Subject: Leg brace that holds the knee in stance, left leg

We supply orthotic clinics with braces ready to fit. Many of their patients cannot hold the knee with their own muscles, and today they walk stiff-legged in a locked brace. We need a knee-ankle-foot brace for the left leg that carries the knee while the foot is loaded and lets it swing freely in between. Our patients can swing the leg from the hip.

We expect 100 a year in one size. The casts of thigh, shank and foot come with this order. The ankle axis is 390 mm below the knee axis and 80 mm above the sole.

Patients weigh up to 90 kg. Reckon with 60 N m at the knee and 40 N m at the ankle. The knee must also hold if the patient steps down with it still 12 degrees bent. With a flat battery or any electrical fault it must hold too, and the patient must be able to free it by hand. For sitting it has to bend at least 95 degrees. The clinic must be able to limit the ankle separately each way, with up to 8 degrees of toe lift and 12 of toe drop.

The brace is worn under trousers and in the patient's own shoe. A joint beside the knee may be 32 mm thick, the layers under the foot 8 mm, and the whole brace may weigh 2.3 kg. It meets rain, sweat and -10 to +45 °C.

One charge must last 5,000 steps. Our clinics' chargers are for 4.8 V packs, and the patient changes the pack without tools.

An orthopaedic workshop will build it. It has no laminating room, and no single tool may cost more than EUR 3,000. We can pay about EUR 2,800 per brace.

# The design

**What the knee has to do**

The patient swings the leg from the hip, so the brace never has to drive the knee. It has to carry 60 N m in stance and get out of the way in swing. A motor could do both, but even through a 50:1 reducer it would give 1.2 N m all the time the patient stands, and with a dead battery the knee would fold. I want a lock that a spring closes and current opens.

A friction brake is the first candidate. The joint must stay under 32 mm thick and narrow enough for trousers, so the braking radius is about 20 mm. There 60 N m is 3,000 N at the rim, and with a friction of 0.15 the brake needs 20 kN of squeeze. A tooth needs none. So a steel wedge slides along the thigh and drops into a notch in the rim of a 39 mm ring on the shank's side.

The load acts about 18.4 mm from the axis: 60,000 / 18.4 = 3,260 N. It lands on a flank of 1.7 x 5.5 mm, which makes 350 MPa. Wedge and tooth are therefore hardened, to 54 and 50 HRC. The flank tapers by 4 degrees. The tangent of that is 0.07, below the friction of oiled steel, so load does not push the wedge out.

The knee may still be 12 degrees bent when weight comes on. I step the wedge: its tip drops in from 15 degrees of bend, and the flank above the step takes over near the extension stop at 5 degrees. Both bear on the same tooth.

**Opening it with less than a newton**

At the end of stance the patient's own extension moment unloads the flank. The magnet then only lifts a free wedge by 4 mm. Against it stand the spring with 0.3 N, the weight of the moving parts with 0.1 N, and some friction: about 0.5 N. A bought 5 V pull solenoid of 20 x 12 x 11 mm gives 0.6 N at that stroke, which is too close. I feed it 7 V for 60 ms. Warm, it draws 0.73 A, and 0.6 x (0.73 / 0.6)² = 0.89 N. Then 0.35 A holds it through the swing.

The solenoid sets the joint's thickness. It stands 11 mm high above the lock cover, and the plastic cover closes over it at 25 mm. The lower arm reaches 3.5 mm the other way, so the joint is 28.5 mm thick.

For release by hand, a plate under the cover turns 30 degrees. Its cam lifts a roller on the wedge's bolt and holds the wedge out. A sprung ball keeps the plate at either end.

A gyroscope and an accelerometer in the controller on the thigh recognise the step, and a Hall sensor at the knee reports the wedge. One transistor sits in each lead of the coil, and either alone cuts it.

The pivot is a plain bushing on an 18 mm hub. The ring backs it over 5.65 mm, so 3,260 N press it with 32 MPa. That is too much for plain acetal, so I take a fibre-filled laminate that runs dry and bears 80. The lower joint section is milled from 420 stainless bar that comes hardened and tempered, with 600 MPa yield. The upper one has the extension stop, whose root sees as much, so it is milled from 17-4 PH stainless bar that comes age-hardened, with 1,000 MPa.

**Carrying 60 N m without carbon**

Laminated shells would carry the load by themselves, but the workshop cannot laminate. A mould for a 400 mm shell costs tens of thousands of euros. What remains is plastic sheet, vacuum-formed over a copy of the limb. PC-ABS is tough and can be cemented, but a strut 20 mm wide and 3 mm thick has a section modulus of 200 mm³: 60 N m would put 300 MPa in it, several times what it bears. So metal bars carry the load from joint to joint, and the shells spread it over the leg.

The bars are 5 mm thick, ground to 15.9 mm for 16 mm pockets, and stand on edge to the knee's moment. Through a countersunk screw hole the lower one, with its rounder edges, has a section modulus of 174 mm³, so 60 N m make 345 MPa. Annealed stainless yields near 210. The outer bars are therefore spring-hard 301, which yields above 750, and one runs unbroken from knee to ankle.

Flat-wise the same bar has only 63 mm³. A sideways moment of 20 N m on a single upright would put 320 MPa in it. With a second upright about 130 mm away it becomes a pull and a push of about 155 N. So there is an inner hinge, without a lock. Its bars and leaves are titanium grade 2, as they see little load and mass counts. It stops half a degree after the outer joint, so it cannot keep the wedge out.

A sheet cannot be drawn round a limb and come off its former. Thigh and shank are each formed in two halves, 5 mm sheet drawn to 3, and cemented behind the leg. The foot shell is 4 mm.

Plastic grows more than steel. Along 290 mm of strut, 30 degrees make about half a millimetre, a quarter at each end. The outer bars therefore lie in 0.5 mm of elastic polyurethane, which glass beads keep open. At the thigh 60 N m shear it with about 2 MPa.

**Ankle and shoe**

The ankle turns freely between two dog-point set screws, one for each direction, 12.2 mm from the axis: 40,000 / 12.2 = 3,280 N each. At their widest they allow 10 degrees up and 15 down. Four turns of the rear one bring the toe-drop stop to neutral. The same force presses the bronze bushing, 13 mm in the bore and 6 long, with 42 MPa, so it is greased.

A stirrup cut and bent from 3 mm 301 runs from the pivot down the outer side and under the foot. Its tab lies in a cut-out of the insole, which keeps the stack at 4 + 0.2 + 3 = 7.2 mm.

**Battery and cables**

Four 850 mAh nickel-metal hydride cells give 4.8 V. A pull takes at most 1.9 A for 60 ms, or 0.11 As. Holding takes 1 W, about 0.25 A from the pack for half a second, or 0.13 As. So 5,000 steps take 0.33 Ah, and about 0.5 Ah is left for the electronics. The pack hooks in by its nose and swings down past a thumb catch.

Both trays sit in windows of the thigh shell. Their cables run between the shell and a thin inner casing, and none crosses the knee. At 100 a year I have all cases and the knee cover sintered in nylon, which needs no tool.

**Putting it together**

The knee is built first: wedge, circuit and magnet, then ring, joint screw and cover. Its bar is bonded into the thigh shell with the trays, the cables are laid, and the casing is cemented over them. A mandrel through both knee pivots lines up the halves while the cement sets. The shank's bars are screwed to the joints, so the brace comes apart at the knee. The controller lifts out after four screws, on slack left in its cables, and the liners peel out for washing.

**Check**

- Knee, 60 N m and a 90 kg patient: to be tested. Wedge, tooth and bars hold a single load by the sums above; the tooth's root sees 600 MPa, and at 50 HRC it yields near 1,300. The weak spot is the extension stop, where I estimate 600 MPa at its root. In 420 that would be the yield, and a thicker stop would cost joint diameter. The upper section's 17-4 PH yields at 1,000 MPa, 1.7 times as much. But stop, tooth and the thigh's glue line are loaded at every step, so their fatigue has to be worked out first.
- Ankle, 40 N m: not met. I estimate 580 MPa in the stirrup's bends and 27 MPa in the foot shell, about half the plastic's yield but near its fatigue limit. The walls cannot grow inside a shoe. The stirrup's tab must therefore run on toward the ball of the foot, and the walls beside it must be cut low, since at their present height they are stiffer than the flat steel and would keep most of the bending. The tab's length and mass, and the stress in shell and bends, have to be worked out.
- Catch at 12 degrees: to be tested. The tip drops in from 15, but I have not worked out its strength under 60 N m.
- Holds with a flat battery: met, by the spring, which drives the wedge in with 0.7 to 0.3 N against about 0.1 N of friction. With an electrical fault: not met. Either transistor cuts the coil, but a controller that misreads the step could still open an unloaded knee. Switches under heel and ball must block the coil by themselves from the foot's first touch until the heel lifts, and whenever a lead is broken, which costs a cable across ankle and knee. Release by hand: met, once the knee is unloaded; the cam lifts the wedge 3.9 mm, 0.2 clear of the ring.
- Sitting, 95 degrees: met, 110.
- Ankle limits, 8 and 12 degrees: met, 10 and 15.
- Joint 32 mm: met, 28.5. Under the foot 8 mm: met, 7.2, with the foot switches let into the insole clear of the tab.
- Trousers and the patient's own shoe: to be tried on. The pack stands 21 mm off the thigh, and the foot shell needs width too.
- Mass 2.3 kg: to be weighed. It is about 2.0 now, and about 2.1 with the longer tab, if that adds 70 x 56 x 3 mm of steel, or 0.09 kg. The foot switches and their cable come on top.
- 5,000 steps: to be tested. With a day's electronics they take 0.5 of the 0.85 Ah; what the cells still give at -10 °C must be measured.
- 4.8 V pack, changed without tools: met, with four cells of 1.2 V and a thumb catch. It still lacks an adapter to the clinics' chargers, whose plug I have to ask for.
- Rain, sweat and -10 to +45 °C: to be tested. Of the stainless steels, sweat rusts 420 first, so those parts must be passivated. The battery's contacts need a foam ring. The controller has foam seals, but the knee cover stays open at the release tab. The circuit under it is therefore brushed with acrylic lacquer once the coil's leads are soldered on. The test must show that ice cannot hold the wedge out.
- Tools under EUR 3,000: not costed. Only the formers are large.
- EUR 2,800: not costed. Formed shells, sintered cases and cut bar serve it.

**Still open**

- The model below does not yet have the longer tab with low walls beside it, or the foot switches with their cable. It also lacks the foam ring round the battery's contacts and the adapter to the chargers. Formers and brace must be priced before release.
- No patient walks in the brace until tab and foot switches are in and tested, the knee, the ankle and the catch at 12 degrees have held their loads, the lacquered circuit has stood the rain, and a frozen knee has locked.

design.py (build123d, millimetres) builds the pieces and their assembly, and ends with product, the parts list, where each made piece names the folder of its shop programs. Its other words: bodies: what moves as one, the first standing still; joins: how the copies of a body hold; joints: a tree, each at 0 in the pose drawn; after: joints that move first; holds_by: the pair that keeps a setting, or hand, or load; lifted: off the floor for this move; stops: copies that meet at the end of a range; followers: pushed along until they touch; springs: their two ends; cables: drawn only; order: each copy with the way it comes from, and how far; show: about six seconds of the product at work; stands: false if it is held, hung or bolted down; mounted: what a wall, door or bench holds; set: formed after fitting; flexes: a piece that bends as the hinge; bends: pressed aside as the other moves; in_place: wound, tied or threaded where it sits; yearly: how many are made in a year; spec: the ratings, loads, sizes and flows of such a product; turn: leaves its place by turning; aside: pushed off its place meanwhile; drives: what moves each axis. Part 1 of 4:

FILE: design.py
"""Stance-control knee-ankle-foot orthosis for a left leg, with a magnet-released knee lock."""
import functools
import math

from build123d import *

# Thigh and shank are drawn about the knee axis: x to the back, y up the limb, z outward from the knee joint's leg side.

# ---------------------------------------------------------------- skeleton and pose
KNEE_HEIGHT = 514.3
THIGH_LEAN, KNEE_BEND, ANKLE_DROP = 15, 44, 10
KNEE_STOP, KNEE_CATCH, KNEE_MOST = 5, 15, 110  # flexion at the extension stop, at the first catch and in sitting
ANKLE_UP, ANKLE_DOWN = 10, 15
SHANK_LENGTH = 390
BAR_X = -6  # the bars run ahead of the knee axis
TOE_OUT = 20

# ---------------------------------------------------------------- bars and their pockets
BAR_W, BAR_T, BAR_EDGE, BAR_BEND_R = 16, 5, 0.5, 25
LOWER_BAR_EDGE = 1.5  # it fills the rounded roots of its two pockets
POCKET_W, POCKET_L, POCKET_R, POCKET_MOUTH = 16, 27, 2, 0.5
BAR_GROUND = 15.9  # the edges of a bar are ground to fit its pockets
BAR_HOLES = (8.5, 20.5)  # from the pocket's closed end
BAR_SCREW, BAR_SCREW_L, BAR_CLEAR, BAR_SINK = 5, 10, 5.3, 11.2
UPPER_BAR_KINK, UPPER_BAR_TOP, UPPER_BAR_SLOPE = 83, 220, 4.5
LOWER_BAR_KINK = 4  # beyond each pocket; one bar from knee to ankle, as plastic sheet is weaker than carbon
INNER_BAR_TOP, INNER_BAR_KINK, INNER_BAR_END, INNER_BAR_SLOPE = 140, -50, -150, 11
BOND, LEAD_IN = 0.15, 0.3  # glue line, and chamfer of the seats
SINK_OVER = 1.4  # a countersink opens out so far above its screw's head
BED = 0.2  # glue line between a shell and the metal that is screwed to it
ELASTIC_BED = 0.5  # glue line on the outer bars, kept by glass beads
SHELL_SCREW, SHELL_SCREW_L, WING_SCREW, WING_SCREW_L, SHELL_GRIP = 4, 6, 3, 8, 3  # the grip is from a screw's head to the metal

# ---------------------------------------------------------------- knee joint: cover and upper section
HEAD_R, NECK_FRONT, NECK_BACK, NECK_TOP = 23, -20.5, 9.5, 80
FRONT_BLEND, BACK_BLEND, NECK_CORNER = 100, 25, 3.5
COVER_WALL, COVER_PLAY, COVER_EDGE = 1.5, 0.2, 4
COVER_CROWN = ((-26, 16.5), (-5, 22.2), (48, 25), (83, 24))  # y, z: it falls away over the head
PRY_Y, PRY_H = (27, 39), 1
COVER_SCREW, COVER_SCREW_L, COVER_SCREW_Y, M2_DEPTH = 2, 5, 48, 5.5
POST_D, POST_BARB, POST_BARB_W, POST_END, POST_SLIT = 4.3, 5.4, 2.8, 5.1, (1.6, 10.7)  # a tube pushed into the joint screw's socket frees the barbs
INLAY_Z, INLAY_T, INLAY_GAP = 23.3, 0.8, 0.3
INLAY_FRONT, INLAY_BACK, INLAY_TOP, INLAY_KNEE, INLAY_TIP = -3.5, 8, 69, 37, (12.5, 17.5)
BASE_T, PLATE_Z, CHEEK_Z, CHEEK_END = 9.5, 13, 16, 54.5  # levels of the upper section
EDGE_R = 2  # rounding of the edges toward the leg
HUB_D, HUB_PLAY, HUB_END = 18, 0.04, 2
SKIRT_GAP, SKIRT_END, SKIRT_NOSE = 0.3, 233, 1.3  # the skirt's end is the extension stop
BUTTRESS_R, BUTTRESS_AT, BUTTRESS_Z, BUTTRESS_ROOT = 17.8, 223, 4, 2  # thickens the skirt's end inward, and blends it into the plate
BUTTRESS_RUN_IN, BUTTRESS_RUN_OUT = (192, 3.2), 1.6  # its blend begins where the ring's tooth ends in sitting (angle, radius), and ends at the plate's rim
PIN_D, PIN_L, PIN_R, PIN_LIFT, PIN_GRIP = 4, 8, 14, 0.15, 0.02  # keys the collar bushing to the ring; it is pressed down to an anvil in the recess
GROOVE_W, GROOVE_Z, GROOVE_OVERRUN = 4.3, 11.3, 2

# ---------------------------------------------------------------- knee joint: lower section and bearings
RING_R, RING_T, RING_BORE, RECESS_D = 19.5, 9, 20, 32.5
SHIM, SIDE_PLAY, FLANGE_D = 0.5, 0.05, 35
ARM_W, ARM_END, ARM_IN, ARM_OUT, ARM_CORNER, ARM_BLEND, ARM_EDGE = 24, -61, -3.5, 7, 1, 12, 1.5
LOWER_POCKET = -32
CRANK_R, CRANK_IN_Y, CRANK_OUT_Y, ARM_EDGE_Y = 6, -23, -28, -30.5
SHOULDER_R = 1.5
REBATE_START, REBATE_CORNER, REBATE_CHAMFER = 95, 1.6, 1.5  # the ring's rim passes the buttress, from the notch to the shoulder
FLANGE_STEP = (90, 245)  # between these angles the bushing's flange is cut back for it too
BUMPER_D, BUMPER_L, BUMPER_R, BUMPER_PROUD = 3, 4, 22, 0.2  # touches half a degree before the stop
SCREW_HEAD_D, SCREW_D, SCREW_PITCH, SCREW_END, SCREW_RELIEF = 32, 12, 1, 12.8, (10.6, 1.5)
SCREW_HEX, SCREW_HEX_L, SCREW_BORE, SCREW_STEP = 6, 5, 4.6, 7

# ---------------------------------------------------------------- knee joint: lock, drawn with the wedge lifted
LOCK_X, WEDGE_W, WEDGE_L, WEDGE_PLAY, WEDGE_TAPER, WEDGE_CORNER, WEDGE_NOSE, WEDGE_LEAD = -3, 8, 20, 0.05, 4, 0.75, 0.3, 0.2
WEDGE_TIP, STROKE = 19.8, 4
WEDGE_STEP, STEP_SLOPE, STEP_R = 1.5, 18, 0.8  # the tip below the step is the first catch, and the flank above it the full lock
WEDGE_WAIST, WEDGE_RAIL, WEDGE_RELIEF = (3, 29.5, 37, 2), 1, 0.3  # it slides on pads and rails only, so that a film of dirt cannot hold it
LOCK_WINDOW, CATCH_WINDOW = 1.2, 0.4  # the wedge drops in with a free flank, so many degrees short of where each catch holds
NOTCH_Z, NOTCH_ROOM, NOTCH_R, NOTCH_FLOOR_R, TOOTH_EDGE = 3, 1.2, 1.6, 0.5, 0.25
CHANNEL_Z, LID_Z, LID_T, LID_Y, LID_SCREW_X = 3.2, 9.5, 1.5, (21.5, 30.2), -12.5
BOLT_Y, BOLT_D, BOLT_TIP_D, BOLT_ROOT_R, BOLT_FOOT, BOLT_COLLAR_D, ROLLER_D = 26.2, 3, 1.4, 0.3, 5, 3.5, 4.2
SPRING_D, SPRING_WIRE, SPRING_L, SPRING_FREE, SPRING_COILS = 5, 0.25, 2.8, 9.5, 3  # on the plunger: 0.3 N locked, 0.7 N lifted
MAGNET_L, MAGNET_W, MAGNET_H, MAGNET_T, MAGNET_AXIS = 20, 12, 11, 1, 6.3
MAGNET_PLAY, MAGNET_CORNER, MAGNET_REACH = 0.1, 1.6, 0.5  # its pocket, the reliefs in the corners, and how far both screws pass its base
PLUNGER_D, PLUNGER_EYE, PLUNGER_END, PLUNGER_PIN, MAGNET_HOLE = 4, 15.6, 17.8, (1.5, 15), 5  # from the magnet's middle
POLE_Y, POLE_L, POLE_D, POLE_GAP = 2, 4, (3.5, 2.4), 0.1  # the plunger's cone is as long as the stroke; its flat tip seats in the core's hollow
PLUNGER_CLIP, PLUNGER_SLOT, SENSOR_MAGNET = (7.2, 0.6), (1.2, 4), (2, 1)
CIRCUIT_X, CIRCUIT_Y, CIRCUIT_T = (-18.6, 7.6), (55, 77.5), 1
CIRCUIT_SCREWS = ((-16, 74.5), (5, 74.5))
CIRCUIT_SLOT = (-13, 3.1)
RELEASE_T, RELEASE_R, RELEASE_LOW, RELEASE_LIFT, RELEASE_TURN = 2, 20, 17, 24.2, 30
RELEASE_CAM = (102, 122, 134, 150)  # ramp, dwell and hook, degrees
RELEASE_FLAT = (240, -10)
DETENT_R, DETENT_AT, DETENT_BALL, DETENT_HOLE = 17, 60, 4, 2.7  # a sprung ball clicks into the plate at both ends, with 5 N at the tab
DETENT_SPRING_D, DETENT_SPRING_WIRE, DETENT_SPRING_L, DETENT_SPRING_FREE, DETENT_SPRING_COILS = 3.6, 0.4, 4.3, 6.6, 4.5  # 3.5 N on the seated ball
TAB_ANGLE, TAB_W, TAB_R = 25, 8, 25.5

# ---------------------------------------------------------------- inner hinge: x to the front, z away from the leg
HINGE_Z = -118.5
HINGE_R, HINGE_T, HINGE_ARM_W, HINGE_BAR_X, HINGE_END, HINGE_LEAF, HINGE_NOSE, HINGE_CHAMFER = 15, 10.5, 21, 4.5, 48, 4, 12, 0.6
HINGE_STOP = KNEE_STOP - 0.5  # it meets after the outer joint's stop, and so never keeps the wedge out
HINGE_GAP, HINGE_SINK, HINGE_WASHER_D = 0.3, (13.5, 2.5), 26
HINGE_HUB_D, HINGE_BUSH_D, HINGE_LEAD, PIVOT_PLAY, HINGE_PLAY = 9, 11, 0.2, 0.06, 0.1
HINGE_THREAD, HINGE_SCREW_L, HINGE_RELIEF = (6, 0.75), 8.3, (4.9, 1.2)
HINGE_HEAD, HINGE_HEX = (13, 3.3), (4, 2, 2.3)

# ---------------------------------------------------------------- ankle, about its own axis
ANKLE_W, ANKLE_TOP, ANKLE_IN, ANKLE_OUT, ANKLE_BAR_HOLE, ANKLE_BAR_SCREW_L = 32, 34, -12, 1, 22, 12
ANKLE_POCKET, FORK_TOP, FORK_PLAY = 13, 12, 0.1
STOP_X, STOP_SCREW, STOP_SCREW_L, STOP_POINT, STOP_THREAD = 12.2, 5, 20, (3.5, 2.5), 26  # a ball-end key reaches them past the strut; for a dropped foot the rear screw goes down four turns, to neutral
KEY_GROOVE_D, KEY_GROOVE_L, KEY_GROOVE_POINT, KEY_GROOVE_OUT = 3.2, 4, 1, 2.5  # in the mouth of the front hole, so that the key can lean over the strut
HORN_Y, HORN_R, HORN_BLEND, HORN_CORNER = -2, 10, 4, 0.5  # the stirrup's shoulders are arcs, which meet the middle of a screw's point at any setting
ANKLE_SINK, ANKLE_SLOT = (12, 1.5), (1, 0.8)
BARREL_D, BARREL_SPIGOT, BARREL_HEAD, BARREL_FLATS = 13, 9, 16, 13.1
ANKLE_BUSH_D, BUSH_GRIP, THRUST_D, THRUST_T = 15, 0.04, 22, 1.5
ANKLE_THREAD, ANKLE_RELIEF, ANKLE_SCREW_L = (5, 0.8), (3.8, 1.3), 9
STIRRUP_T, STIRRUP_R, STIRRUP_CROWN = 3, 15, 11.6
STIRRUP_BACK = ((12, -14), (8, -28))  # its rear edge leaves the heel above the shoe's counter
FOLD_X, FOLD_ANGLE, FOLD_Y = -9, 25, (-21, -56)  # a wing turns off along the foot's outer side
SOLE_TAB, SOLE_TAB_L, SOLE_TAB_CORNER = (-56, -10), 56, 10  # it crosses the sole to the inner wall
WING_EDGE, WING_SCREWS = ((-14, -45), (SOLE_TAB[0], -49)), ((-28, -53), (-49, -53))  # from the fold
THROAT_X, THROAT_R = -4, 6  # the front edge runs round into the fold

# ---------------------------------------------------------------- shells
# A cast is the plaster model of a limb: two rows (y, middle x, middle z, half length), width over length, fullness (front, back), taper.
# Places on it are (angle, y): 0 on the outer side, 90 at the back, 180 on the inner side.
THIGH_CAST = ((0, -27, -60, 71), (400, -58, -60, 102), 0.755, (2.4, 3), 0)
SHANK_CAST = ((0, -35, -60, 65), (-400, -26, -45, 35.5), 0.88, (2.8, 3), 0)
FOOT_CAST = ((0, -83, -2, 129), (-60, -78, 1.5, 120), 0.33, (2.4, 2.8), 0.1)
WALL, FOOT_WALL, LINER_T, CASING_T = 3, 4, 3, 1.5
JOINT_GAP, NOTCH_GAP, NOTCH_CORNER, WINDOW_PLAY = 0.5, 1, 2.5, 0.2  # between a shell and the joints that it flanks, and round a tray
# A bead is built up on the cast: from and to angle, from and to y, height, and its run-out in degrees and in mm.
THIGH_BEADS = ((65, 115, 96, 96, 9.5, 32, 22), (68, 115, 232, 250, 9.5, 30, 23), (-30, 56, 86, 402, CASING_T + 0.1, 22, 40))  # the last is the rebate for the casing
SHANK_BEADS = ((65, 115, -158, -158, 6.5, 40, 22),)
# A land is a flat on the cast, where the shell lies on metal or under a strap, or takes a tray: width, length, and its run-out across and along.
BATTERY_LAND, CONTROL_LAND, CABLE_LAND, NOSE_LAND = (48, 100, 30, 60), (46, 82, 33, 28), (30, 110, 36, 50), (6, 10, 17, 34)
UPPER_BAR_LAND, STRAP_LAND, CAP_LAND = (20, 110, 34, 60), (34, 50, 12, 20), (13, 14, 14, 24)
STRUT_LAND, CALF_LAND = (17, 330, 15, 36), (18, 110, 34, 130)
INNER_BAR_LAND, CHAFE_LAND = (20, 104, 26, 36), (34, 24, 22, 26)
WING_LAND, NECK_LAND = (66, 200, 30, 30), (24, 200, 32, 32)
LAND_RISE = 20  # the highest that a land stands off the cast
BATTERY_RIM, CONTROL_RIM, NOSE_AT = 10.5, 10, (-4, 80, 18.5)  # the shell's face on each tray, and over the knee cable
CABLE_LAND_AT, UPPER_BAR_AT, CALF_AT, STRUT_AT, INNER_BARS_AT = (22, 262, 9), 85, 55, 155, (77, 52)  # along the bars
WING_AT, NECK_AT, NECK_SLANT, NECK_BED = (-27, -45), (-4, -28), 27, 0.8
# A formed sheet is routed from two or three sides, each to a floor. An outline is runs of smooth curve: (x, y) from the sides, (y, z) from the rear, (x, z) from below.
THIGH_SIDE = -24, (((75, 50), (48, 55), (36, 57), (28, 54), (21, 44), (17, 33), (12, 28)),
                   ((-18, 13), (-33, 17.5), (-45, 24.5), (-59, 38), (-70, 61), (-80, 120), (-85, 165), (-89, 207), (-93, 249), (-96, 285), (-97, 303), (-93, 313), (-83, 322.5), (-67, 336), (-53, 348),
                    (-47, 361), (-46, 385), (-40, 398), (-25, 403), (-5, 402), (10, 396), (20, 385), (30, 377), (46, 372), (75, 370)))
THIGH_INSIDE = -92, (((70, 258), (40, 256), (20, 252), (0, 250), (-55, 248), (-80, 244), (-92, 232), (-94, 212), (-86, 150), (-75, 76), (-61, 45), (-36, 35), (-5, 33), (10, 36), (21, 43), (30, 50), (40, 52), (70, 50)),)
THIGH_REAR = 17, (((425, 20), (400, 19), (377, 13), (335, -3), (296, -20), (272, -36), (261, -54), (257, -80), (254, -102), (254, -120), (258, -145)), ((258, -165), (5, -165)),
                  ((5, -112), (36, -110), (52, -103), (61, -93), (66, -80), (68, -60), (66, -39), (60, -22), (53, -15), (41, -11), (5, -4)), ((5, 45), (425, 45)))
SHANK_SIDE = -26, (((48, -80), (34, -79), (24, -73), (17.5, -59), (13, -44), (9.5, -32)),
                   ((-10, -32), (-22, -32.5), (-35, -34.5), (-49, -41), (-58, -50), (-65, -68), (-68, -92), (-67, -117), (-58, -151), (-42.5, -195), (-33, -239), (-29, -286), (-26, -322), (-21.5, -345), (-16, -355.5)),
                   ((3.5, -355.5), (4, -330), (4.5, -300), (5.5, -272), (9, -251), (17, -240), (30, -237), (45, -238)))
SHANK_INSIDE = -80, (((45, -228), (25, -222), (8, -211), (-21, -196), (-49, -172), (-68, -140), (-77, -100), (-77, -70), (-65, -49), (-39, -39), (-12, -37), (8, -39), (14, -51), (18, -65), (27, -74), (45, -77)),)
SHANK_REAR = 8, (((-5, 3), (-35, 2), (-55, -1), (-71, -6), (-85, -15), (-96, -29), (-103, -45), (-105, -58), (-101, -73), (-90, -92), (-76, -106), (-60, -115), (-30, -119), (-5, -120)),
                 ((-5, -145), (-225, -145)), ((-216, -112), (-215, -90), (-219, -68), (-223, -50), (-226, -30), (-230, -15), (-237, -8), (-247, -3), (-258, 3)), ((-258, 25), (-5, 25)))
THIGH_SEAM, SHANK_SEAM = -82, -66  # z, behind the limb
CASING_EDGE = ((10, 89), (22, 86), (40, 90), (52, 110), (55, 150), (56, 200), (55, 265), (47, 315), (40, 362), (35, 388), (26, 398), (14, 398), (8.5, 386), (7.5, 364), (3, 347), (-8, 332), (-21, 308), (-25, 282), (-26.5, 228), (-25, 172), (-19, 144), (-5, 132), (4, 112))
THIGH_LINER_EDGE = ((15, -12), (4, -14), (-9, -12), (-14, -3), (-19, 10), (-30, 27), (-38, 56), (-43, 118), (-42, 165), (-39, 205), (-36, 256), (-35, 295), (-33, 312), (-12, 342), (0, 360), (4, 385), (10, 400), (26, 401), (40, 395), (49, 377), (60, 343),
                    (73, 300), (84, 276), (98, 267), (122, 264), (150, 260), (192, 258), (214, 248), (221, 222), (221, 150), (219, 66), (209, 34), (187, 21), (160, 21), (142, 30), (128, 45), (110, 54), (90, 55), (70, 52), (55, 44), (45, 32), (35, 12), (25, -5))
SHANK_LINER_EDGE = ((20, -24), (8, -24), (-5, -25), (-20, -31), (-37, -43), (-49, -66), (-57, -110), (-59, -140), (-54, -164), (-40, -183), (-29, -215), (-25, -260), (-21, -308), (-15, -342), (-2, -357), (22, -359), (44, -357), (54, -346), (54, -322), (55, -288),
                    (66, -262), (84, -246), (104, -237), (138, -225), (174, -208), (208, -181), (229, -146), (240, -100), (240, -62), (224, -36), (190, -26), (158, -26), (138, -40), (126, -64), (112, -86), (92, -95), (76, -87), (65, -71), (53, -49), (43, -32), (32, -25))
FOOT_Z, SOLE_Y, SOLE_R, FOOT_PULL, INSOLE_T = -52.5, -80, 18, 3.2, 3
FOOT_BELOW = -48, (((-100, 64), (-126, 43), (-150, 31), (-173, 19), (-184, 2), (-175, -13), (-151, -23), (-122, -34), (-92, -60)), ((70, -60), (70, 64)))
HEEL_DIP = ((48, -43), (44.5, -42), (42, -39))  # under the Achilles tendon
FOOT_SIDE = 0, (HEEL_DIP, ((41.2, -37), (38, -29), (34, -20), (28, -11.5), (20, -6.5), (10, -6), (2, -10), (-6, -16), (-17, -19.5), (-29, -19), (-38, -23), (-44, -33), (-53, -41), (-72, -44), (-95, -47), (-118, -57), (-140, -66), (-165, -69), (-205, -67)),
                ((-205, -90), (60, -90)), ((70, -80), (70, -43)))  # in the shoe the walls stay high and carry the forefoot
FOOT_INSIDE = 2, (HEEL_DIP, ((40, -39), (34, -41), (22, -46), (0, -52), (-30, -55), (-70, -58), (-100, -63), (-130, -68), (-165, -69), (-205, -67)), ((-205, -90), (60, -90)), ((70, -80), (70, -43)))
PAD_EDGE = ((29.5, -13), (29.5, 4), (31, 15), (35, 18.5), (38.5, 13), (40.5, 2), (43, -4), (47, -7.5), (53, -12), (58, -21), (63, -33), (66, -45), (63, -54), (53, -56), (40, -56), (23, -56), (16, -51), (15.5, -38), (17.5, -24), (20.5, -15), (23.5, -17.5), (27, -19))

# ---------------------------------------------------------------- controller and battery, each from the middle of its tray's underside
TRAY_W, TRAY_WALL, TRAY_R, TRAY_SEAT, CASE_WALL, PRINT_PLAY = 44, 2, 4, 1.7, 1.5, 0.25
CONTROL_AT, CONTROL_TURN, CONTROL_L, CONTROL_H, CONTROL_FLOOR = (21, 347), 1, 80, 11, 1.2
CONTROL_SCREWS, BOSS_AT, BOSS_Z, LAND_Z, INSERT_L = (31, 64), (11.5, 27.5), 5.2, 9.2, 4
FACE_Z, BACK_T, BOARD_Z, BOARD_T = 11.3, 1, 2.5, 1
BOARD_POSTS, BOARD_POST_D = (30, 44), 3
BUTTON_Y, BUTTON_W, BUTTON_L, BUTTON_TRAVEL, SWITCH_H = 24.5, 13, 12, 0.25, 4.3
BUTTON_FLANGE, BUTTON_BOSS, BUTTON_RIM = (0.9, 0.8), 5, (1.2, 2.4)
MEMBRANE_T, MEMBRANE_SQUEEZE = 1, 0.3  # closed-cell foam, stuck on a rim under each button, keeps the rain out and takes up the tolerances
GRIP_ARCS, BUTTON_SURROUND = (12.5, 16), (1.3, 2.2, 0.4)
LAMPS, LAMP_D, LAMP_HEAD = ((-13, 12), (13, -12)), 2, (2.8, 0.6)
LIGHT_PIPE_L = 6
SOUND_AT, SOUND_PORT, SOUND_VENT = (15, 6.7), 3, (5.5, 0.3)  # beside the sounder, into the gap round the case; a water-repellent mesh keeps the rain out
TRAY_NOTCH = (-5, 7, 9, 3.5)  # the narrow cable way in the tray's upper end: x, width, length, height
KNEE_HEADER = dict(size=(7, 4.3, 2.9), plug=(6, 3, 2.1), pitch=1)  # JST SH, 5 poles: the header's outside, and the part of the plug that is in it
SUPPLY_HEADER = dict(size=(6.75, 6.1, 2), plug=(4.8, 4, 1.6), pitch=1.5)  # Molex Pico-Lock, 2 poles
PLUG_OUT, PLUG_GRIP, SOCKET_X, SOCKET_BACK, CABLE_GATE = -2, 0.04, 4.5, 0.75, (16, 7.3)
PLUG_WINDOW, PLUG_SEAL_SQUEEZE = (18, 4.5), 0.25  # a foam seal fills the case's window round both plugs
BATTERY_AT, BATTERY_TURN, BATTERY_TRAY_L, BATTERY_TRAY_H, BATTERY_FLOOR = (2.5, 244), 0, 96, 12, 2
BAY_END, PACK_END, PACK_SEAM, PACK_STEP, PACK_TOP, PACK_CROWN = -37.3, -36.95, 7, (-10.5, -6.5), 19.5, 1.2
CELL, CELL_Y, LINK = (17, 48, 6.1), 18.5, (4, 10, 0.2)
CELL_PAD, CELL_ROOM = (28, 32, 2), 1.5  # foam holds the cells down and lets them swell
SEAM_NOTCH = (12, 0.7)
NOSE_W, NOSE_L, NOSE_T, CATCH_TRAVEL, CATCH_BITE = 12, 1.8, 2, 2.2, 1.3
PACK_TILT, TILT_ROOM = 8, 1.2  # the pack hooks in by its nose and swings down
CATCH_W, CATCH_L, THUMB, THUMB_Y = 37, 6, (25, 5), -41
RUNNER_W, RUNNER_L, RUNNER_T, RUNNER_ROOF = 3.5, 10, 2, 1.2  # two runners make the catch's guide 16 long
EJECTOR_Y, EJECTOR_Z, EJECTOR_WELL = -10, 1, 4.4  # a second spring lifts the pack 5 at the catch
CATCH_SPRING_D, CATCH_SPRING_WIRE, CATCH_SPRING_L, CATCH_SPRING_FREE, CATCH_SPRING_COILS = 3.5, 0.35, 6.5, 10, 6
CONTACT_Y, CONTACT_PLUG, CONTACT_PITCH, PACK_BOARD, PACK_BOARD_Y = -28, (11, 5, 5), 5, (24, 20, 0.8), -23.5
RETAINER_END = -22
# The cables' ways between shell and casing: angle, y and height above the cast
SLACK_WAY = [(23.5 - k / 3, 243 + 9 * k, 7 if k % 2 else 2.6) for k in range(7)]  # three waves in each cable let the controller lift out to be unplugged
KNEE_WAY = ((29, 226, 2.6), (31, 205, 2.6), (31, 160, 2.6), (30.5, 122, 4))
NOSE_WAY = ((5, 105, 6.4), (-2.5, 94, 10.8), (BAR_X, 84, 14))  # x, y, z: the knee cable climbs over the bar to its plug
SUPPLY_WAY = ((2.5, 186, 2.8), (5.5, 179, 2.6), (11, 178, 2.6), (14.5, 187, 2.6), (16.5, 212, 2.6), (19, 232, 2.6))

# ---------------------------------------------------------------- straps
STRAP_W, STRAP_T, LAYER_GAP = 50, 1.5, 0.2
LOOP_WIRE, LOOP_SPAN, LOOP_R = 4, 16, 4
CAP_D, CAP_T, CAP_RISE = 18, 1.3, 0.6
RIVET_D, RIVET_HOLE, RIVET_GRIP, RIVET_HEAD, RIVET_RISE, RIVET_BORE, RIVET_ROLL = 4, 4.2, 8.2, 7, 1.2, 2.8, (6, 0.7)
RIVET_WASHER, BACKING_WASHER, WASHER_BORE = (16, 1.2), (9, 0.8), 4.3  # over the webbing, and under the rolled end
PATCH_L = 30  # sewn on to double a strap's riveted end
REAR_CAP_AT, REAR_CAP_TURN, CAP_HOLE = (41.5, 208, 11.7), 25, 3.4
CAP_SEAT, CAP_SINK = 18.4, 0.4  # a spot face under the rear cap
CHAFE_W, CHAFE_REACH, CHAFE_SHUT, CHAFE_TAIL, CHAFE_R = 25, 20, 9, 16, 8  # its two tails are sewn together
# A strap runs in its own plane (u to the back, v to the inner side): from its riveted end round two arcs (u, v, radius) to the loop, and back over itself.
THIGH_STRAP = dict(at=(-47, 100), tilt=(21, 2), start=(15, -8), arcs=((-24.5, 28.3, 30), (-30, 89.5, 24)), over=(), end=(-19, -4.8), rivet=PATCH_L / 2, chafe=(-6, 125.2, 9), loop=20)
SHANK_STRAP = dict(at=(-42, -81), tilt=(3, 2), start=(9.5, -5.3), arcs=((-22, 29.2, 26.3), (-32, 86, 18.3)), over=((-3, 18.2, 25),), end=(7, -8.5), rivet=PATCH_L / 2, chafe=(-8, 115.2, 8), loop=33)

# ---------------------------------------------------------------- sizes that follow
UP, DOWN = (Align.CENTER, Align.CENTER, Align.MIN), (Align.CENTER, Align.CENTER, Align.MAX)
UPPER_POCKET, HINGE_POCKET = NECK_TOP - POCKET_L, HINGE_END - POCKET_L
BLOCK_INSET = COVER_WALL + COVER_PLAY
RECESS_Z, BUMPER_TOP = HUB_END + SHIM + SIDE_PLAY, RING_T - SIDE_PLAY - REBATE_CHAMFER
MAGNET_Y, MAGNET_Z = BOLT_Y + PLUNGER_EYE, LID_Z + LID_T
SPRING_Y = MAGNET_Y - MAGNET_L / 2 - SPRING_L
DETENT_RISE = (DETENT_BALL - math.sqrt(DETENT_BALL**2 - DETENT_HOLE**2)) / 2
DETENT_Z = PLATE_Z + RELEASE_T + DETENT_BALL / 2 - DETENT_RISE  # the seated ball's middle
DETENT_SPRING_Z = DETENT_Z + math.sqrt(DETENT_BALL**2 - (DETENT_SPRING_D - 2 * DETENT_SPRING_WIRE) ** 2) / 2
MAGNET_SCREW_L, FRAME_SCREW_L = 12, 3
MAGNET_SCREW, FRAME_SCREW = (Plane((LOCK_X, MAGNET_Y + way * MAGNET_HOLE, MAGNET_Z + MAGNET_T + MAGNET_REACH - length), z_dir=(0, 0, -1)).location for way, length in ((1, MAGNET_SCREW_L), (-1, FRAME_SCREW_L)))
MAGNET_SINK = 2.25 + MAGNET_SCREW.position.Z  # radius of the long screw's countersink
PLUNGER_Z, ROLLER_Z = MAGNET_Z + MAGNET_AXIS, MAGNET_Z + 0.2
WEDGE_TAIL = WEDGE_TIP + WEDGE_L
CHANNEL_Y = (WEDGE_TIP - STROKE - 2, WEDGE_TAIL + 2)
HINGE_STEP, HINGE_FLOOR = HINGE_LEAF + SHIM + SIDE_PLAY, HINGE_T - HINGE_SINK[1]
HINGE_HUB_END = HINGE_FLOOR + SHIM + HINGE_PLAY  # the screw's head seats here, clear of the bushing
STIRRUP_Z = (ANKLE_IN + ANKLE_OUT - STIRRUP_T) / 2  # its face toward the leg
SOLE_TOP = SOLE_Y + FOOT_WALL + BED + STIRRUP_T  # the top of the stirrup's tab
BAY_W = TRAY_W - 2 * TRAY_WALL
BAY_HEAD = BATTERY_TRAY_L / 2 - TRAY_WALL
PACK_W, PACK_HEAD = BAY_W - 2 * PRINT_PLAY, BAY_HEAD - TILT_ROOM
CELL_Z = BATTERY_FLOOR + 1.2
PACK_BOARD_Z = CONTACT_PLUG[2] + 0.8
BOARD_END = CONTROL_L / 2 - TRAY_WALL - 2 * PRINT_PLAY - CASE_WALL - 0.2

KNEE = Plane(origin=(0, 0, KNEE_HEIGHT), x_dir=(1, 0, 0), z_dir=(0, -1, 0)).location
THIGH = KNEE * Rot(0, 0, -THIGH_LEAN)
SHANK = THIGH * Rot(0, 0, KNEE_BEND)
ANKLE = SHANK * Pos(BAR_X, -SHANK_LENGTH)
FOOT = ANKLE * Rot(0, 0, ANKLE_DROP)
MEDIAL = Pos(0, 0, HINGE_Z) * Rot(0, 180, 0)
SOLE = Pos(0, 0, FOOT_Z) * Rot(0, TOE_OUT, 0)
INSOLE = Plane.XZ.offset(-SOLE_Y - FOOT_WALL).location


def polar(r, angle):
    return r * math.cos(math.radians(angle)), r * math.sin(math.radians(angle))


def tan(angle):
    return math.tan(math.radians(angle))


def level(z):
    return Plane.XY.offset(z)


def patch(x0, x1, y0, y1, r=0):
    """A rectangle given by its sides."""
    with BuildSketch() as sketch:
        with Locations(((x0 + x1) / 2, (y0 + y1) / 2)):
            RectangleRounded(abs(x1 - x0), abs(y1 - y0), r) if r else Rectangle(abs(x1 - x0), abs(y1 - y0))
    return sketch.sketch


def outline(*points):
    """A closed polygon that faces up, whichever way its points run."""
    area = sum(a[0] * b[1] - a[1] * b[0] for a, b in zip(points, points[1:] + points[:1]))
    with BuildSketch() as sketch:
        Polygon(*(points if area > 0 else points[::-1]), align=None)
    return sketch.sketch


def sector(start, end, r=60):
    return outline((0, 0), *(polar(r, start + (end - start) * k / 4) for k in range(5)))


def slab(sketch, z0, z1):
    """A sketch extruded between two levels."""
    with BuildPart() as part:
        extrude(sketch.moved(Pos(0, 0, z0)), amount=z1 - z0, dir=(0, 0, 1))
    return part.part


def turned(*profile):
    """A body of revolution about z from (r, z) corners."""
    with BuildPart() as part:
        with BuildSketch(Plane.XZ):
            add(outline(*profile))
        revolve(axis=Axis.Z)
    return part.part


def nearest(sketch, x, y):
    return sketch.vertices().sort_by_distance((x, y, 0))[0]


# ---------------------------------------------------------------- surfaces on a cast
def cast_point(cast, angle, y, inset=0):
    low, high, ratio, fullness, taper = cast
    x, z, half = (a + (b - a) * (y - low[0]) / (high[0] - low[0]) for a, b in zip(low[1:], high[1:]))
    across, along = polar(1, angle)
    power = fullness[along > 0]
    r = (abs(along) ** power + abs(across) ** power) ** (-1 / power)
    return Vector(x + (half - inset) * r * along, y, z + (half * ratio * (1 - taper * r * along) - inset) * r * across)


def cast_normal(cast, angle):
    round_it = cast_point(cast, angle + 0.1, 0) - cast_point(cast, angle - 0.1, 0)
    return round_it.cross(cast_point(cast, angle, 1) - cast_point(cast, angle, 0)).normalized()


def on_cast(cast, angle, y, height, inset=0):
    """The point at level y that lies a given height above the cast."""
    n = cast_normal(cast, angle)
    return cast_point(cast, angle, y, inset) + Vector(n.X, 0, n.Z) * (height / (1 - n.Y**2))


def fade(*beyond):
    """1 on a bead or land, and 0 at the end of its run-out."""
    return math.cos(math.pi / 2 * min(math.hypot(*(max(b, 0) for b in beyond)), 1)) ** 2


def model_point(cast, beads, lands, angle, y, inset=0, carved=True):
    """A point of the forming model: the cast, built up with beads and lands; if carved, a land also cuts into those before it."""
    point = cast_point(cast, angle, y, inset)
    for start, end, low, high, height, run_angle, run_y in beads:
        if share := round(fade(max(start - angle, angle - end) / run_angle, max(low - y, y - high) / run_y), 9):
            point += cast_normal(cast, angle) * (height * share)
    for face, (width, length, across, along) in lands:
        u, v, w = ((point - face.origin).dot(axis) for axis in (face.x_dir, face.y_dir, face.z_dir))
        rise = -w - inset if carved else max(-w - inset, 0)
        point += face.z_dir * (rise * fade((abs(u) - width / 2) / across, (abs(v) - length / 2) / along, (rise - LAND_RISE) / across))
    return point


def thickened(rows, wall, closed=False):
    """Rows of points on a surface, each moved outward square to it; the first and the last row stay in their planes."""
    beside = lambda row, k, step: row[(k + step) % len(row) if closed else min(max(k + step, 0), len(row) - 1)]
    moved = []
    for j, row in enumerate(rows):
        up = [b - a for a, b in zip(rows[j - 1], rows[j + 1])] if 0 < j < len(rows) - 1 else [Vector(0, 1, 0)] * len(row)
        moved.append([point + (beside(row, k, 1) - beside(row, k, -1)).cross(up[k]).normalized() * wall for k, point in enumerate(row)])
    return moved


def through(points, closed=False):
    return Edge.make_spline(points, periodic=closed, parameters=list(range(len(points) + closed)))


def skin(cast, levels, height, step=5):
    """A solid lofted round the cast, a given height above it."""
    return Solid.make_loft([Wire([through([on_cast(cast, a, y, height) for a in range(-90, 270, step)], True)]) for y in levels])


def trim_line(edge, count=4):
    """A smooth closed line through the given places."""
    curve = Edge.make_spline([(a, y, 0) for a, y in edge], periodic=True)
    return [(p.X, p.Y) for p in (curve.position_at(k / (count * len(edge))) for k in range(count * len(edge)))]


def trimmed(tube, cast, edge, reach):
    """What lies inside a trim line, cut square to the cast."""
    line = trim_line(edge)
    rails = [through([cast_point(cast, a, y) + cast_normal(cast, a) * h for a, y in line], True) for h in reach]
    parts = tube.split(Face.make_surface_from_curves(*rails), keep=Keep.ALL)
    return min(ShapeList(parts).solids(), key=lambda s: s.bounding_box().size.Y)


def lining(cast, edge, face=-0.05, thickness=LINER_T):
    """Sheet of even thickness that is laid round the cast; face is the height of its outer side."""
    low, high = min(y for _, y in edge) - 15, max(y for _, y in edge) + 15
    tube = skin(cast, (low, high), face) - skin(cast, (low - 1, high + 1), face - thickness)
    return trimmed(tube.solid(), cast, edge, (face - thickness - 2, face + 3))


def seat(cast, angle, y, height, turn=0):
    """A frame that faces out of the cast, its y up the limb."""
    n = cast_normal(cast, angle)
    return Plane(origin=on_cast(cast, angle, y, height), x_dir=Vector(0, 1, 0).cross(n), z_dir=n).location * Rot(0, 0, turn)


CONTROL = seat(THIGH_CAST, *CONTROL_AT, TRAY_SEAT, CONTROL_TURN)
BATTERY = seat(THIGH_CAST, *BATTERY_AT, TRAY_SEAT, BATTERY_TURN)
REAR_CAP = seat(THIGH_CAST, *REAR_CAP_AT) * Rot(0, REAR_CAP_TURN, 0)


# ---------------------------------------------------------------- knee joint
def knee_plan(inset=0):
    """The teardrop outline of cover and upper section."""
    r, front, back = HEAD_R - inset, NECK_FRONT + inset, NECK_BACK - inset
    with BuildSketch() as plan:
        Circle(r)
        add(patch(front, back, 0, NECK_TOP - inset))
        fillet(plan.vertices().group_by(Axis.Y)[-1], NECK_CORNER - inset)
        fillet(nearest(plan, front, math.sqrt(r**2 - front**2)), FRONT_BLEND + inset)
        fillet(nearest(plan, back, math.sqrt(r**2 - back**2)), BACK_BLEND + inset)
    return plan.sketch


def tab_sweep(play=0):
    """The sector through which the release tab moves."""
    with BuildSketch() as sweep_room:
        add(sector(TAB_ANGLE - RELEASE_TURN, TAB_ANGLE, 40))
        for angle in (TAB_ANGLE - RELEASE_TURN, TAB_ANGLE):
            Rectangle(35, TAB_W + 2 * play, rotation=angle, align=(Align.MIN, Align.CENTER))
    return sweep_room.sketch


def block_plan():
    """The part of the upper section that the cover encloses; a lug closes the cover's notch under the tab."""
    with BuildSketch() as plan:
        add(tab_sweep(-COVER_PLAY))
        Circle(HEAD_R, mode=Mode.INTERSECT)
        add(knee_plan(BLOCK_INSET))
        fillet([v for v in plan.vertices() if v.X > 15 and abs(v.Y) < 14 and abs(math.hypot(v.X, v.Y) - HEAD_R + BLOCK_INSET) < 0.01], 1.5)
    return plan.sketch


def ring_room():
    """What the lower section sweeps on the upper section's leg side. The blend behind its arm meets the base's round heel, which ends flexion."""
    r, x = RING_R + SKIRT_GAP, BAR_X + ARM_W / 2 + ARM_BLEND
    heel = Vector(x, -math.sqrt((RING_R + ARM_BLEND) ** 2 - x**2)).rotate(Axis.Z, KNEE_MOST)
    with BuildSketch() as room:
        add(outline((0, 0), polar(45, SKIRT_END), (0, -45), (45, -20), (45, heel.Y), (heel.X, heel.Y)))
        with Locations(heel):
            Circle(ARM_BLEND, mode=Mode.SUBTRACT)
        Circle(r)
        fillet(nearest(room, *polar(r, SKIRT_END)), SKIRT_NOSE)
    return room.sketch


def buttress_room():
    """What stays free beside the buttress: along its flat side, round its nose, and before the stop."""
    stop, far = SKIRT_END - BUTTRESS_AT, 2 * HEAD_R
    nose = (BUTTRESS_R, BUTTRESS_R * tan(stop))
    with BuildSketch() as room:
        add(outline((0, -far), (BUTTRESS_R, -far), nose, polar(far, stop), (0, far)))
        fillet(nearest(room, *nose), SKIRT_NOSE)
    return room.sketch.rotate(Axis.Z, BUTTRESS_AT)


def buttress_foot():
    """What the buttress and its blend cover on the plate."""
    (start, r), rim, wall = BUTTRESS_RUN_IN, HEAD_R - BLOCK_INSET, RING_R + SKIRT_GAP
    with BuildSketch() as foot:
        Circle(HEAD_R)
        add(sector(start, SKIRT_END), mode=Mode.INTERSECT)
        Circle(rim)
        fillet(nearest(foot, *polar(rim, SKIRT_END)), BUTTRESS_RUN_OUT)
        add(sector(start, 270), mode=Mode.INTERSECT)
        with Locations(polar(wall - r, start)):
            Circle(r, mode=Mode.SUBTRACT)
    return foot.sketch


def buttress():
    """Carries the skirt's end, which the lower section strikes at every step."""
    with BuildPart() as room:
        add(slab(buttress_room(), 0, BASE_T))
        fillet(room.edges().group_by(Axis.Z)[-1].sort_by_distance((*polar(BUTTRESS_R, SKIRT_END), BASE_T))[0], BUTTRESS_ROOT)
    with BuildPart() as part:
        add(slab(buttress_foot(), BUTTRESS_Z, BASE_T))
        add(room.part, mode=Mode.SUBTRACT)
    return part.part


def pin_groove():
    """Clears the pin's end, and runs on past both stops."""
    start, end = KNEE_STOP - 90 - GROOVE_OVERRUN, KNEE_MOST - 90 + GROOVE_OVERRUN
    with BuildSketch() as groove:
        with BuildLine():
            arc = CenterArc((0, 0), PIN_R, start, end - start)
        SlotArc(arc, GROOVE_W)
    return groove.sketch


def bar_pocket(x, closed, mouth):
    """A pocket for a 16 x 5 system bar, with a lead-in at its mouth."""
    way, half = math.copysign(1, mouth - closed), POCKET_W / 2
    with BuildSketch() as pocket:
        add(patch(x - half, x + half, closed, mouth + 8 * way, POCKET_R))
        add(outline(*[(x + side * (half + out), mouth + way * (out - POCKET_MOUTH)) for side, out in ((-1, 0), (1, 0), (1, 4), (-1, 4))]))
    return pocket.sketch


def bar_seat(pocket, floor, way):
    """A bar pocket that opens toward way along z; its root is rounded like the lower bar's edges."""
    with BuildPart() as room:
        add(slab(pocket, *sorted((floor, floor + way * 2 * BAR_T))))
        fillet(room.edges().group_by(Axis.Z)[0 if way > 0 else -1], LOWER_BAR_EDGE)
    return room.part


def bar_holes(x, closed, way):
    return [(x, closed + way * along) for along in BAR_HOLES]


def lock_channel():
    return patch(LOCK_X - WEDGE_W / 2, LOCK_X + WEDGE_W / 2, *CHANNEL_Y, 1.5)


def magnet_pocket():
    """Holds the magnet's frame on all four sides, so that its screws take none of the plunger's blows."""
    w, l = MAGNET_W + 2 * MAGNET_PLAY, MAGNET_L + 2 * MAGNET_PLAY
    with BuildSketch() as pocket:
        with Locations((LOCK_X, MAGNET_Y)):
            Rectangle(w, l)
            with GridLocations(w, l - 2 * MAGNET_CORNER, 2, 2):
                Circle(MAGNET_CORNER)
    return pocket.sketch


def circuit_slot():
    return patch(*CIRCUIT_SLOT, CHEEK_END, NECK_TOP + 5, 2)


def push_pin_way():
    return patch(LOCK_X - WEDGE_W / 2, LOCK_X + WEDGE_W / 2, MAGNET_Y, CHEEK_END + 3)


def cover_screw_seats():
    return [Plane((x, COVER_SCREW_Y, PLATE_Z), z_dir=(way, 0, 0)).location for x, way in ((NECK_FRONT, -1), (NECK_BACK, 1))]

@functools.cache
def make_upper_section():
    with BuildPart() as upper:
        add(slab(knee_plan(), 0, BASE_T))
        fillet(upper.edges().group_by(Axis.Z)[0], EDGE_R)
        add(slab(ring_room(), 0, BASE_T), mode=Mode.SUBTRACT)
        add(slab(block_plan(), BASE_T, PLATE_Z))
        add(buttress())
        add(slab(knee_plan(BLOCK_INSET) & patch(-30, 30, LID_Y[1], CHEEK_END), PLATE_Z, CHEEK_Z))
        add(turned((0, HUB_END), (HUB_D / 2 - 0.4, HUB_END), ((HUB_D - HUB_PLAY) / 2, HUB_END + 0.38), ((HUB_D - HUB_PLAY) / 2, BASE_T), (0, BASE_T)))
        add(slab(pin_groove(), BASE_T, GROOVE_Z), mode=Mode.SUBTRACT)
        add(slab(bar_pocket(BAR_X, UPPER_POCKET, NECK_TOP), 0, BAR_T), mode=Mode.SUBTRACT)
        add(slab(patch(-30, 30, *LID_Y), LID_Z, CHEEK_Z), mode=Mode.SUBTRACT)
        add([slab(room, MAGNET_Z, CHEEK_Z) for room in (magnet_pocket(), circuit_slot())], mode=Mode.SUBTRACT)
        add(slab(push_pin_way(), PLATE_Z, CHEEK_Z), mode=Mode.SUBTRACT)
        add(slab(lock_channel(), CHANNEL_Z, CHEEK_Z), mode=Mode.SUBTRACT)
        Hole(SCREW_D / 2)
        with Locations(*bar_holes(BAR_X, UPPER_POCKET, 1)):
            Hole(BAR_SCREW / 2)
        with Locations((LID_SCREW_X, BOLT_Y, LID_Z), *[(x, y, PLATE_Z) for x, y in CIRCUIT_SCREWS]):
            Cylinder(COVER_SCREW / 2, M2_DEPTH, align=DOWN, mode=Mode.SUBTRACT)
        with Locations(*cover_screw_seats()):
            Cylinder(COVER_SCREW / 2, BLOCK_INSET + M2_DEPTH, align=DOWN, mode=Mode.SUBTRACT)
        with Locations(MAGNET_SCREW * Pos(0, 0, MAGNET_SCREW.position.Z)):
            CounterSinkHole(1.1, MAGNET_SINK, counter_sink_angle=90)
    return upper.part


def tooth_flank(flexion):
    """The ring's one tooth, seen from the thigh: its edge on the rim, and the way up its flank."""
    back = LOCK_X + WEDGE_W / 2
    edge, up = Vector(back, math.sqrt(RING_R**2 - back**2)), Vector(*polar(1, 90 - WEDGE_TAPER))
    return [v.rotate(Axis.Z, flexion - KNEE_STOP - LOCK_WINDOW) for v in (edge, up)]


def on_flank(flexion, y):
    edge, up = tooth_flank(flexion)
    return edge.X + (y - edge.Y) * up.X / up.Y


def wedge_plan():
    """Both catches bear on the same tooth. The upper flank tapers too little to be pushed out by the load, and the tip hooks in."""
    front, back = LOCK_X - (WEDGE_W - WEDGE_PLAY) / 2, LOCK_X + (WEDGE_W - WEDGE_PLAY) / 2
    step, (stem, low, high, r) = WEDGE_TIP + WEDGE_STEP, WEDGE_WAIST
    run_out, caught, catch = tooth_flank(KNEE_STOP + LOCK_WINDOW)[0].Y + STROKE, step - RING_R, KNEE_CATCH + CATCH_WINDOW
    nose, hook = (back - (run_out - step) * tan(WEDGE_TAPER), step), (on_flank(catch, WEDGE_TIP - caught), WEDGE_TIP)
    rise = (nose[0] - hook[0]) * tan(STEP_SLOPE)
    root = (on_flank(catch, RING_R + rise), step + rise)
    with BuildSketch() as plan:
        add(outline((front, WEDGE_TIP), hook, root, nose, (back, run_out), (back, WEDGE_TAIL), (front, WEDGE_TAIL)))
        fillet([nearest(plan, front, WEDGE_TIP), *plan.vertices().group_by(Axis.Y)[-1]], WEDGE_CORNER)
        fillet([nearest(plan, *hook), nearest(plan, *nose)], WEDGE_NOSE)
        fillet(nearest(plan, *root), STEP_R)
        add([patch(LOCK_X + way * stem / 2, LOCK_X + way * WEDGE_W, low, high, r) for way in (-1, 1)], mode=Mode.SUBTRACT)
        fillet([nearest(plan, x, y) for x in (front, back) for y in (low, high)], WEDGE_NOSE)
    return plan.sketch


def rim_rebate():
    """Where the buttress passes."""
    r, stop = BUTTRESS_R - SKIRT_GAP, SKIRT_END - KNEE_STOP
    with BuildSketch() as rebate:
        add(sector(REBATE_START, stop, 2 * RING_R))
        Circle(r, mode=Mode.SUBTRACT)
        fillet(nearest(rebate, *polar(r, stop)), REBATE_CORNER)
    return rebate.sketch


def lock_notch():
    """The wedge's room in the ring. Behind it the whole rim is solid: 60 N m put 350 MPa on the flank and 600 in its hardened root."""
    floor, front, top = WEDGE_TIP - STROKE, LOCK_X - WEDGE_W / 2 - NOTCH_ROOM, RING_R + 4
    edge, root = tooth_flank(KNEE_STOP)[0], (on_flank(KNEE_STOP, floor), floor)
    along = edge + edge.normalized().rotate(Axis.Z, -90) * 2
    with BuildSketch() as notch:
        add(outline((front, floor), root, (edge.X, edge.Y), (along.X, along.Y), (along.X, top), (front, top)))
        fillet(notch.vertices().group_by(Axis.Y)[0], NOTCH_R)
        fillet(nearest(notch, edge.X, edge.Y), TOOTH_EDGE)
    return notch.sketch.rotate(Axis.Z, -KNEE_STOP)


def notch_room(plan):
    with BuildPart() as room:
        add(slab(plan, NOTCH_Z, RING_T))
        fillet(room.edges().group_by(Axis.Z)[0], NOTCH_FLOOR_R)
    return room.part


def rebate_chamfer():
    """Clears the buttress's blend."""
    with BuildPart() as room:
        with BuildSketch(level(BUMPER_TOP)):
            add(rim_rebate())
            offset(amount=REBATE_CHAMFER, kind=Kind.INTERSECTION)
        extrude(amount=2 * REBATE_CHAMFER)
        chamfer(room.edges().group_by(Axis.Z)[0], REBATE_CHAMFER)
    return room.part


def lower_plan():
    front, back = BAR_X - ARM_W / 2, BAR_X + ARM_W / 2
    stop = SKIRT_END - KNEE_STOP
    corner = (front, front * tan(stop))
    with BuildSketch() as plan:
        Circle(RING_R)
        add(outline((0, 0), corner, (front, ARM_END), (back, ARM_END), (back, 0)))
        fillet(plan.vertices().group_by(Axis.Y)[0], ARM_CORNER)
        fillet(nearest(plan, back, -RING_R), ARM_BLEND)
        fillet(nearest(plan, *polar(RING_R, stop)), SHOULDER_R)
    return plan.sketch


def bumper_place():
    along = Rot(0, 0, SKIRT_END - KNEE_STOP) * Pos(BUMPER_R, BUMPER_D / 2 - BUMPER_PROUD)
    return along.position.X, along.position.Y


def crank(y, z, way):
    """The step between ring and arm, seen from the side: way 1 relieves the outer face below y, way -1 the leg side above y."""
    with BuildPart() as relief:
        with BuildSketch(Plane.YZ):
            add(patch(y + way * CRANK_R, y - way * 70, z, z + way * 3 * CRANK_R, CRANK_R))
        extrude(amount=30, both=True)
    return relief.part


def edge_rounding(x, way, y, z, up, r):
    """What a rounding cutter takes off a long edge of the arm, up to y, where it runs out."""
    pilot = x + way
    with BuildPart() as cut:
        with BuildSketch(Plane.XZ.offset(-y)) as corner:
            with BuildLine():
                arc = TangentArc((x, z - up * r), (x - way * r, z), tangent=(0, up))
                Polyline(arc @ 1, (pilot, z), (pilot, z - up * r), arc @ 0)
            make_face()
        extrude(amount=-ARM_END, dir=(0, -1, 0))
        if up > 0:
            revolve(corner.sketch, Axis((pilot, y, z), (0, 0, -way)), 180)
    return cut.part


@functools.cache
def make_lower_section():
    with BuildPart() as lower:
        add(slab(lower_plan(), ARM_IN, RING_T - SIDE_PLAY))
        add(crank(CRANK_IN_Y, 0, -1), mode=Mode.SUBTRACT)
        add(crank(CRANK_OUT_Y, ARM_OUT, 1), mode=Mode.SUBTRACT)
        for way in (-1, 1):  # the arm's four long edges are rounded
            add([edge_rounding(BAR_X + way * ARM_W / 2, way, *edge) for edge in ((CRANK_IN_Y - 2, ARM_IN, -1, EDGE_R), (ARM_EDGE_Y, ARM_OUT, 1, ARM_EDGE))], mode=Mode.SUBTRACT)
        add(bar_seat(bar_pocket(BAR_X, LOWER_POCKET, ARM_END), ARM_OUT - BAR_T, 1), mode=Mode.SUBTRACT)
        add(notch_room(lock_notch() + rim_rebate()), mode=Mode.SUBTRACT)
        add(rebate_chamfer(), mode=Mode.SUBTRACT)
        Cylinder(RECESS_D / 2, RECESS_Z, align=UP, mode=Mode.SUBTRACT)
        for y, d in ((0, RING_BORE), (-PIN_R, PIN_D - PIN_GRIP)):
            with Locations((0, y, RING_T - SIDE_PLAY)):
                CounterSinkHole(d / 2, d / 2 + LEAD_IN, counter_sink_angle=90)
        with Locations(*bar_holes(BAR_X, LOWER_POCKET, -1)):
            Hole(BAR_SCREW / 2)
        with Locations((*bumper_place(), BUMPER_TOP - BUMPER_L)):
            Cylinder((BUMPER_D - 0.05) / 2, RING_T, align=UP, mode=Mode.SUBTRACT)
    return lower.part


def flange_notch():
    """Clears the buttress, and the wedge in both catches."""
    r = BUTTRESS_R - BUTTRESS_ROOT - SKIRT_GAP
    with BuildSketch() as notch:
        add(sector(*FLANGE_STEP, 2 * RING_R))
        Circle(r, mode=Mode.SUBTRACT)
        fillet(nearest(notch, *polar(r, FLANGE_STEP[1])), REBATE_CORNER)
        add(patch(LOCK_X - WEDGE_W / 2 - 2, LOCK_X + WEDGE_W / 2 + 4, WEDGE_TIP - STROKE - 1.5, RING_R + 5, 2).rotate(Axis.Z, -KNEE_STOP))
    return notch.sketch


def collar_profile():
    end, r = RECESS_Z + 0.15, RING_BORE / 2
    return [(r - 0.3, end), (r, end + 0.3), (r, RING_T - SIDE_PLAY), (FLANGE_D / 2, RING_T - SIDE_PLAY), (FLANGE_D / 2, BASE_T - SIDE_PLAY)]


def make_collar_bushing():
    profile = collar_profile()
    with BuildPart() as bushing:
        add(turned((HUB_D / 2, profile[0][1]), *profile, (HUB_D / 2, profile[-1][1])))
        add(slab(flange_notch(), 0, BASE_T), mode=Mode.SUBTRACT)
        with Locations((0, -PIN_R)):
            Hole(PIN_D / 2 + 0.05)
    return bushing.part


def make_axial_washer():
    with BuildPart() as washer:
        Cylinder(SCREW_HEAD_D / 2, SHIM, align=UP)
        Hole(HUB_D / 2 + 0.15)
    return washer.part


def joint_screw_profile():
    neck, length = SCREW_RELIEF
    return [(SCREW_HEAD_D / 2 - 0.5, 0), (SCREW_HEAD_D / 2, 0.5), (SCREW_HEAD_D / 2, HUB_END), (neck / 2, HUB_END), (neck / 2, HUB_END + length), (SCREW_D / 2, HUB_END + length), (SCREW_D / 2, SCREW_END - 0.7), (SCREW_D / 2 - 0.7, SCREW_END)]


def make_joint_screw():
    with BuildPart() as screw:
        add(turned((0, 0), *joint_screw_profile(), (0, SCREW_END)))
        Hole(SCREW_BORE / 2)
        Cylinder(SCREW_HEX / 2, SCREW_STEP, align=UP, mode=Mode.SUBTRACT)
        with BuildSketch():
            RegularPolygon(SCREW_HEX / 2 + 0.02, 6, major_radius=False)
        extrude(amount=SCREW_HEX_L, mode=Mode.SUBTRACT)
    return screw.part


def make_bumper():
    with BuildPart() as bumper:
        Cylinder(BUMPER_D / 2, BUMPER_L, align=UP)
    return bumper.part


def make_wedge():
    low, high = CHANNEL_Z + WEDGE_PLAY, LID_Z - WEDGE_PLAY
    with BuildPart() as wedge:
        add(slab(wedge_plan(), low, high))
        chamfer(wedge.edges().group_by(Axis.Z)[0], WEDGE_LEAD)
        with Locations(*[(LOCK_X, BOLT_Y, z) for z in (low, high)]):
            Box(WEDGE_W - 2 * WEDGE_RAIL, 2 * WEDGE_L, 2 * WEDGE_RELIEF, mode=Mode.SUBTRACT)
        with Locations((LOCK_X, BOLT_Y)):
            Hole(BOLT_D / 2)
    return wedge.part


def bolt_profile():
    """The foot is pressed into the wedge until the collar seats; the roller turns on top of the collar."""
    foot, r, collar, seat_z = (BOLT_D + 0.02) / 2, BOLT_D / 2, BOLT_COLLAR_D / 2, LID_Z - WEDGE_PLAY - WEDGE_RELIEF
    shoulder, top = PLUNGER_Z - PLUNGER_D / 2 - BOLT_ROOT_R, PLUNGER_Z + PLUNGER_D / 2 - 0.2
    return [(foot - 0.2, BOLT_FOOT), (foot, BOLT_FOOT + 0.4), (foot, seat_z), (collar, seat_z), (collar, ROLLER_Z), (r, ROLLER_Z),
            (r, shoulder), (BOLT_TIP_D / 2, shoulder), (BOLT_TIP_D / 2, top - 0.2), (BOLT_TIP_D / 2 - 0.2, top)]


def make_actuating_bolt():
    profile = bolt_profile()
    with BuildPart() as bolt:
        add(turned((0, profile[0][1]), *profile, (0, profile[-1][1])))
        shoulder = bolt.faces().filter_by(Axis.Z).sort_by(Axis.Z)[-2]
        fillet(shoulder.inner_wires().edges(), BOLT_ROOT_R)
    return bolt.part


def make_roller():
    with BuildPart() as roller:
        Cylinder(ROLLER_D / 2, PLATE_Z + RELEASE_T - ROLLER_Z, align=UP)
        Hole(BOLT_D / 2 + 0.05)
    return roller.part


def make_lock_spring():
    with BuildPart() as spring:
        Cylinder(SPRING_D / 2, SPRING_L, align=UP)
        Hole(SPRING_D / 2 - SPRING_WIRE)
    return spring.part


def lock_cover_plan():
    """Its tongues roof the wedge from tip to tail, so that the pull on the bolt cannot cock it; the magnet is screwed on the rear one, and the roller passes the slot."""
    with BuildSketch() as plan:
        add(patch(NECK_FRONT + BLOCK_INSET + 0.5, NECK_BACK - BLOCK_INSET - 0.5, LID_Y[0] + 0.1, LID_Y[1] - 0.1, 1))
        add(patch(LOCK_X - WEDGE_W / 2 + 0.25, LOCK_X + WEDGE_W / 2 - 0.25, CHANNEL_Y[0] + 0.8, CHANNEL_Y[1] - 0.8, 1.5))
        with Locations((LOCK_X, BOLT_Y - STROKE / 2)):
            SlotCenterToCenter(STROKE + 0.2, ROLLER_D + 0.3, rotation=90, mode=Mode.SUBTRACT)
    return plan.sketch


def make_lock_cover():
    with BuildPart() as lid:
        add(slab(lock_cover_plan(), 0, LID_T))
        with Locations((LID_SCREW_X, BOLT_Y, LID_T), Pos(0, 0, -LID_Z) * FRAME_SCREW):
            CounterSinkHole(1.1, 2.25, counter_sink_angle=90)
    return lid.part


DETENT = Pos(*polar(DETENT_R, DETENT_AT))
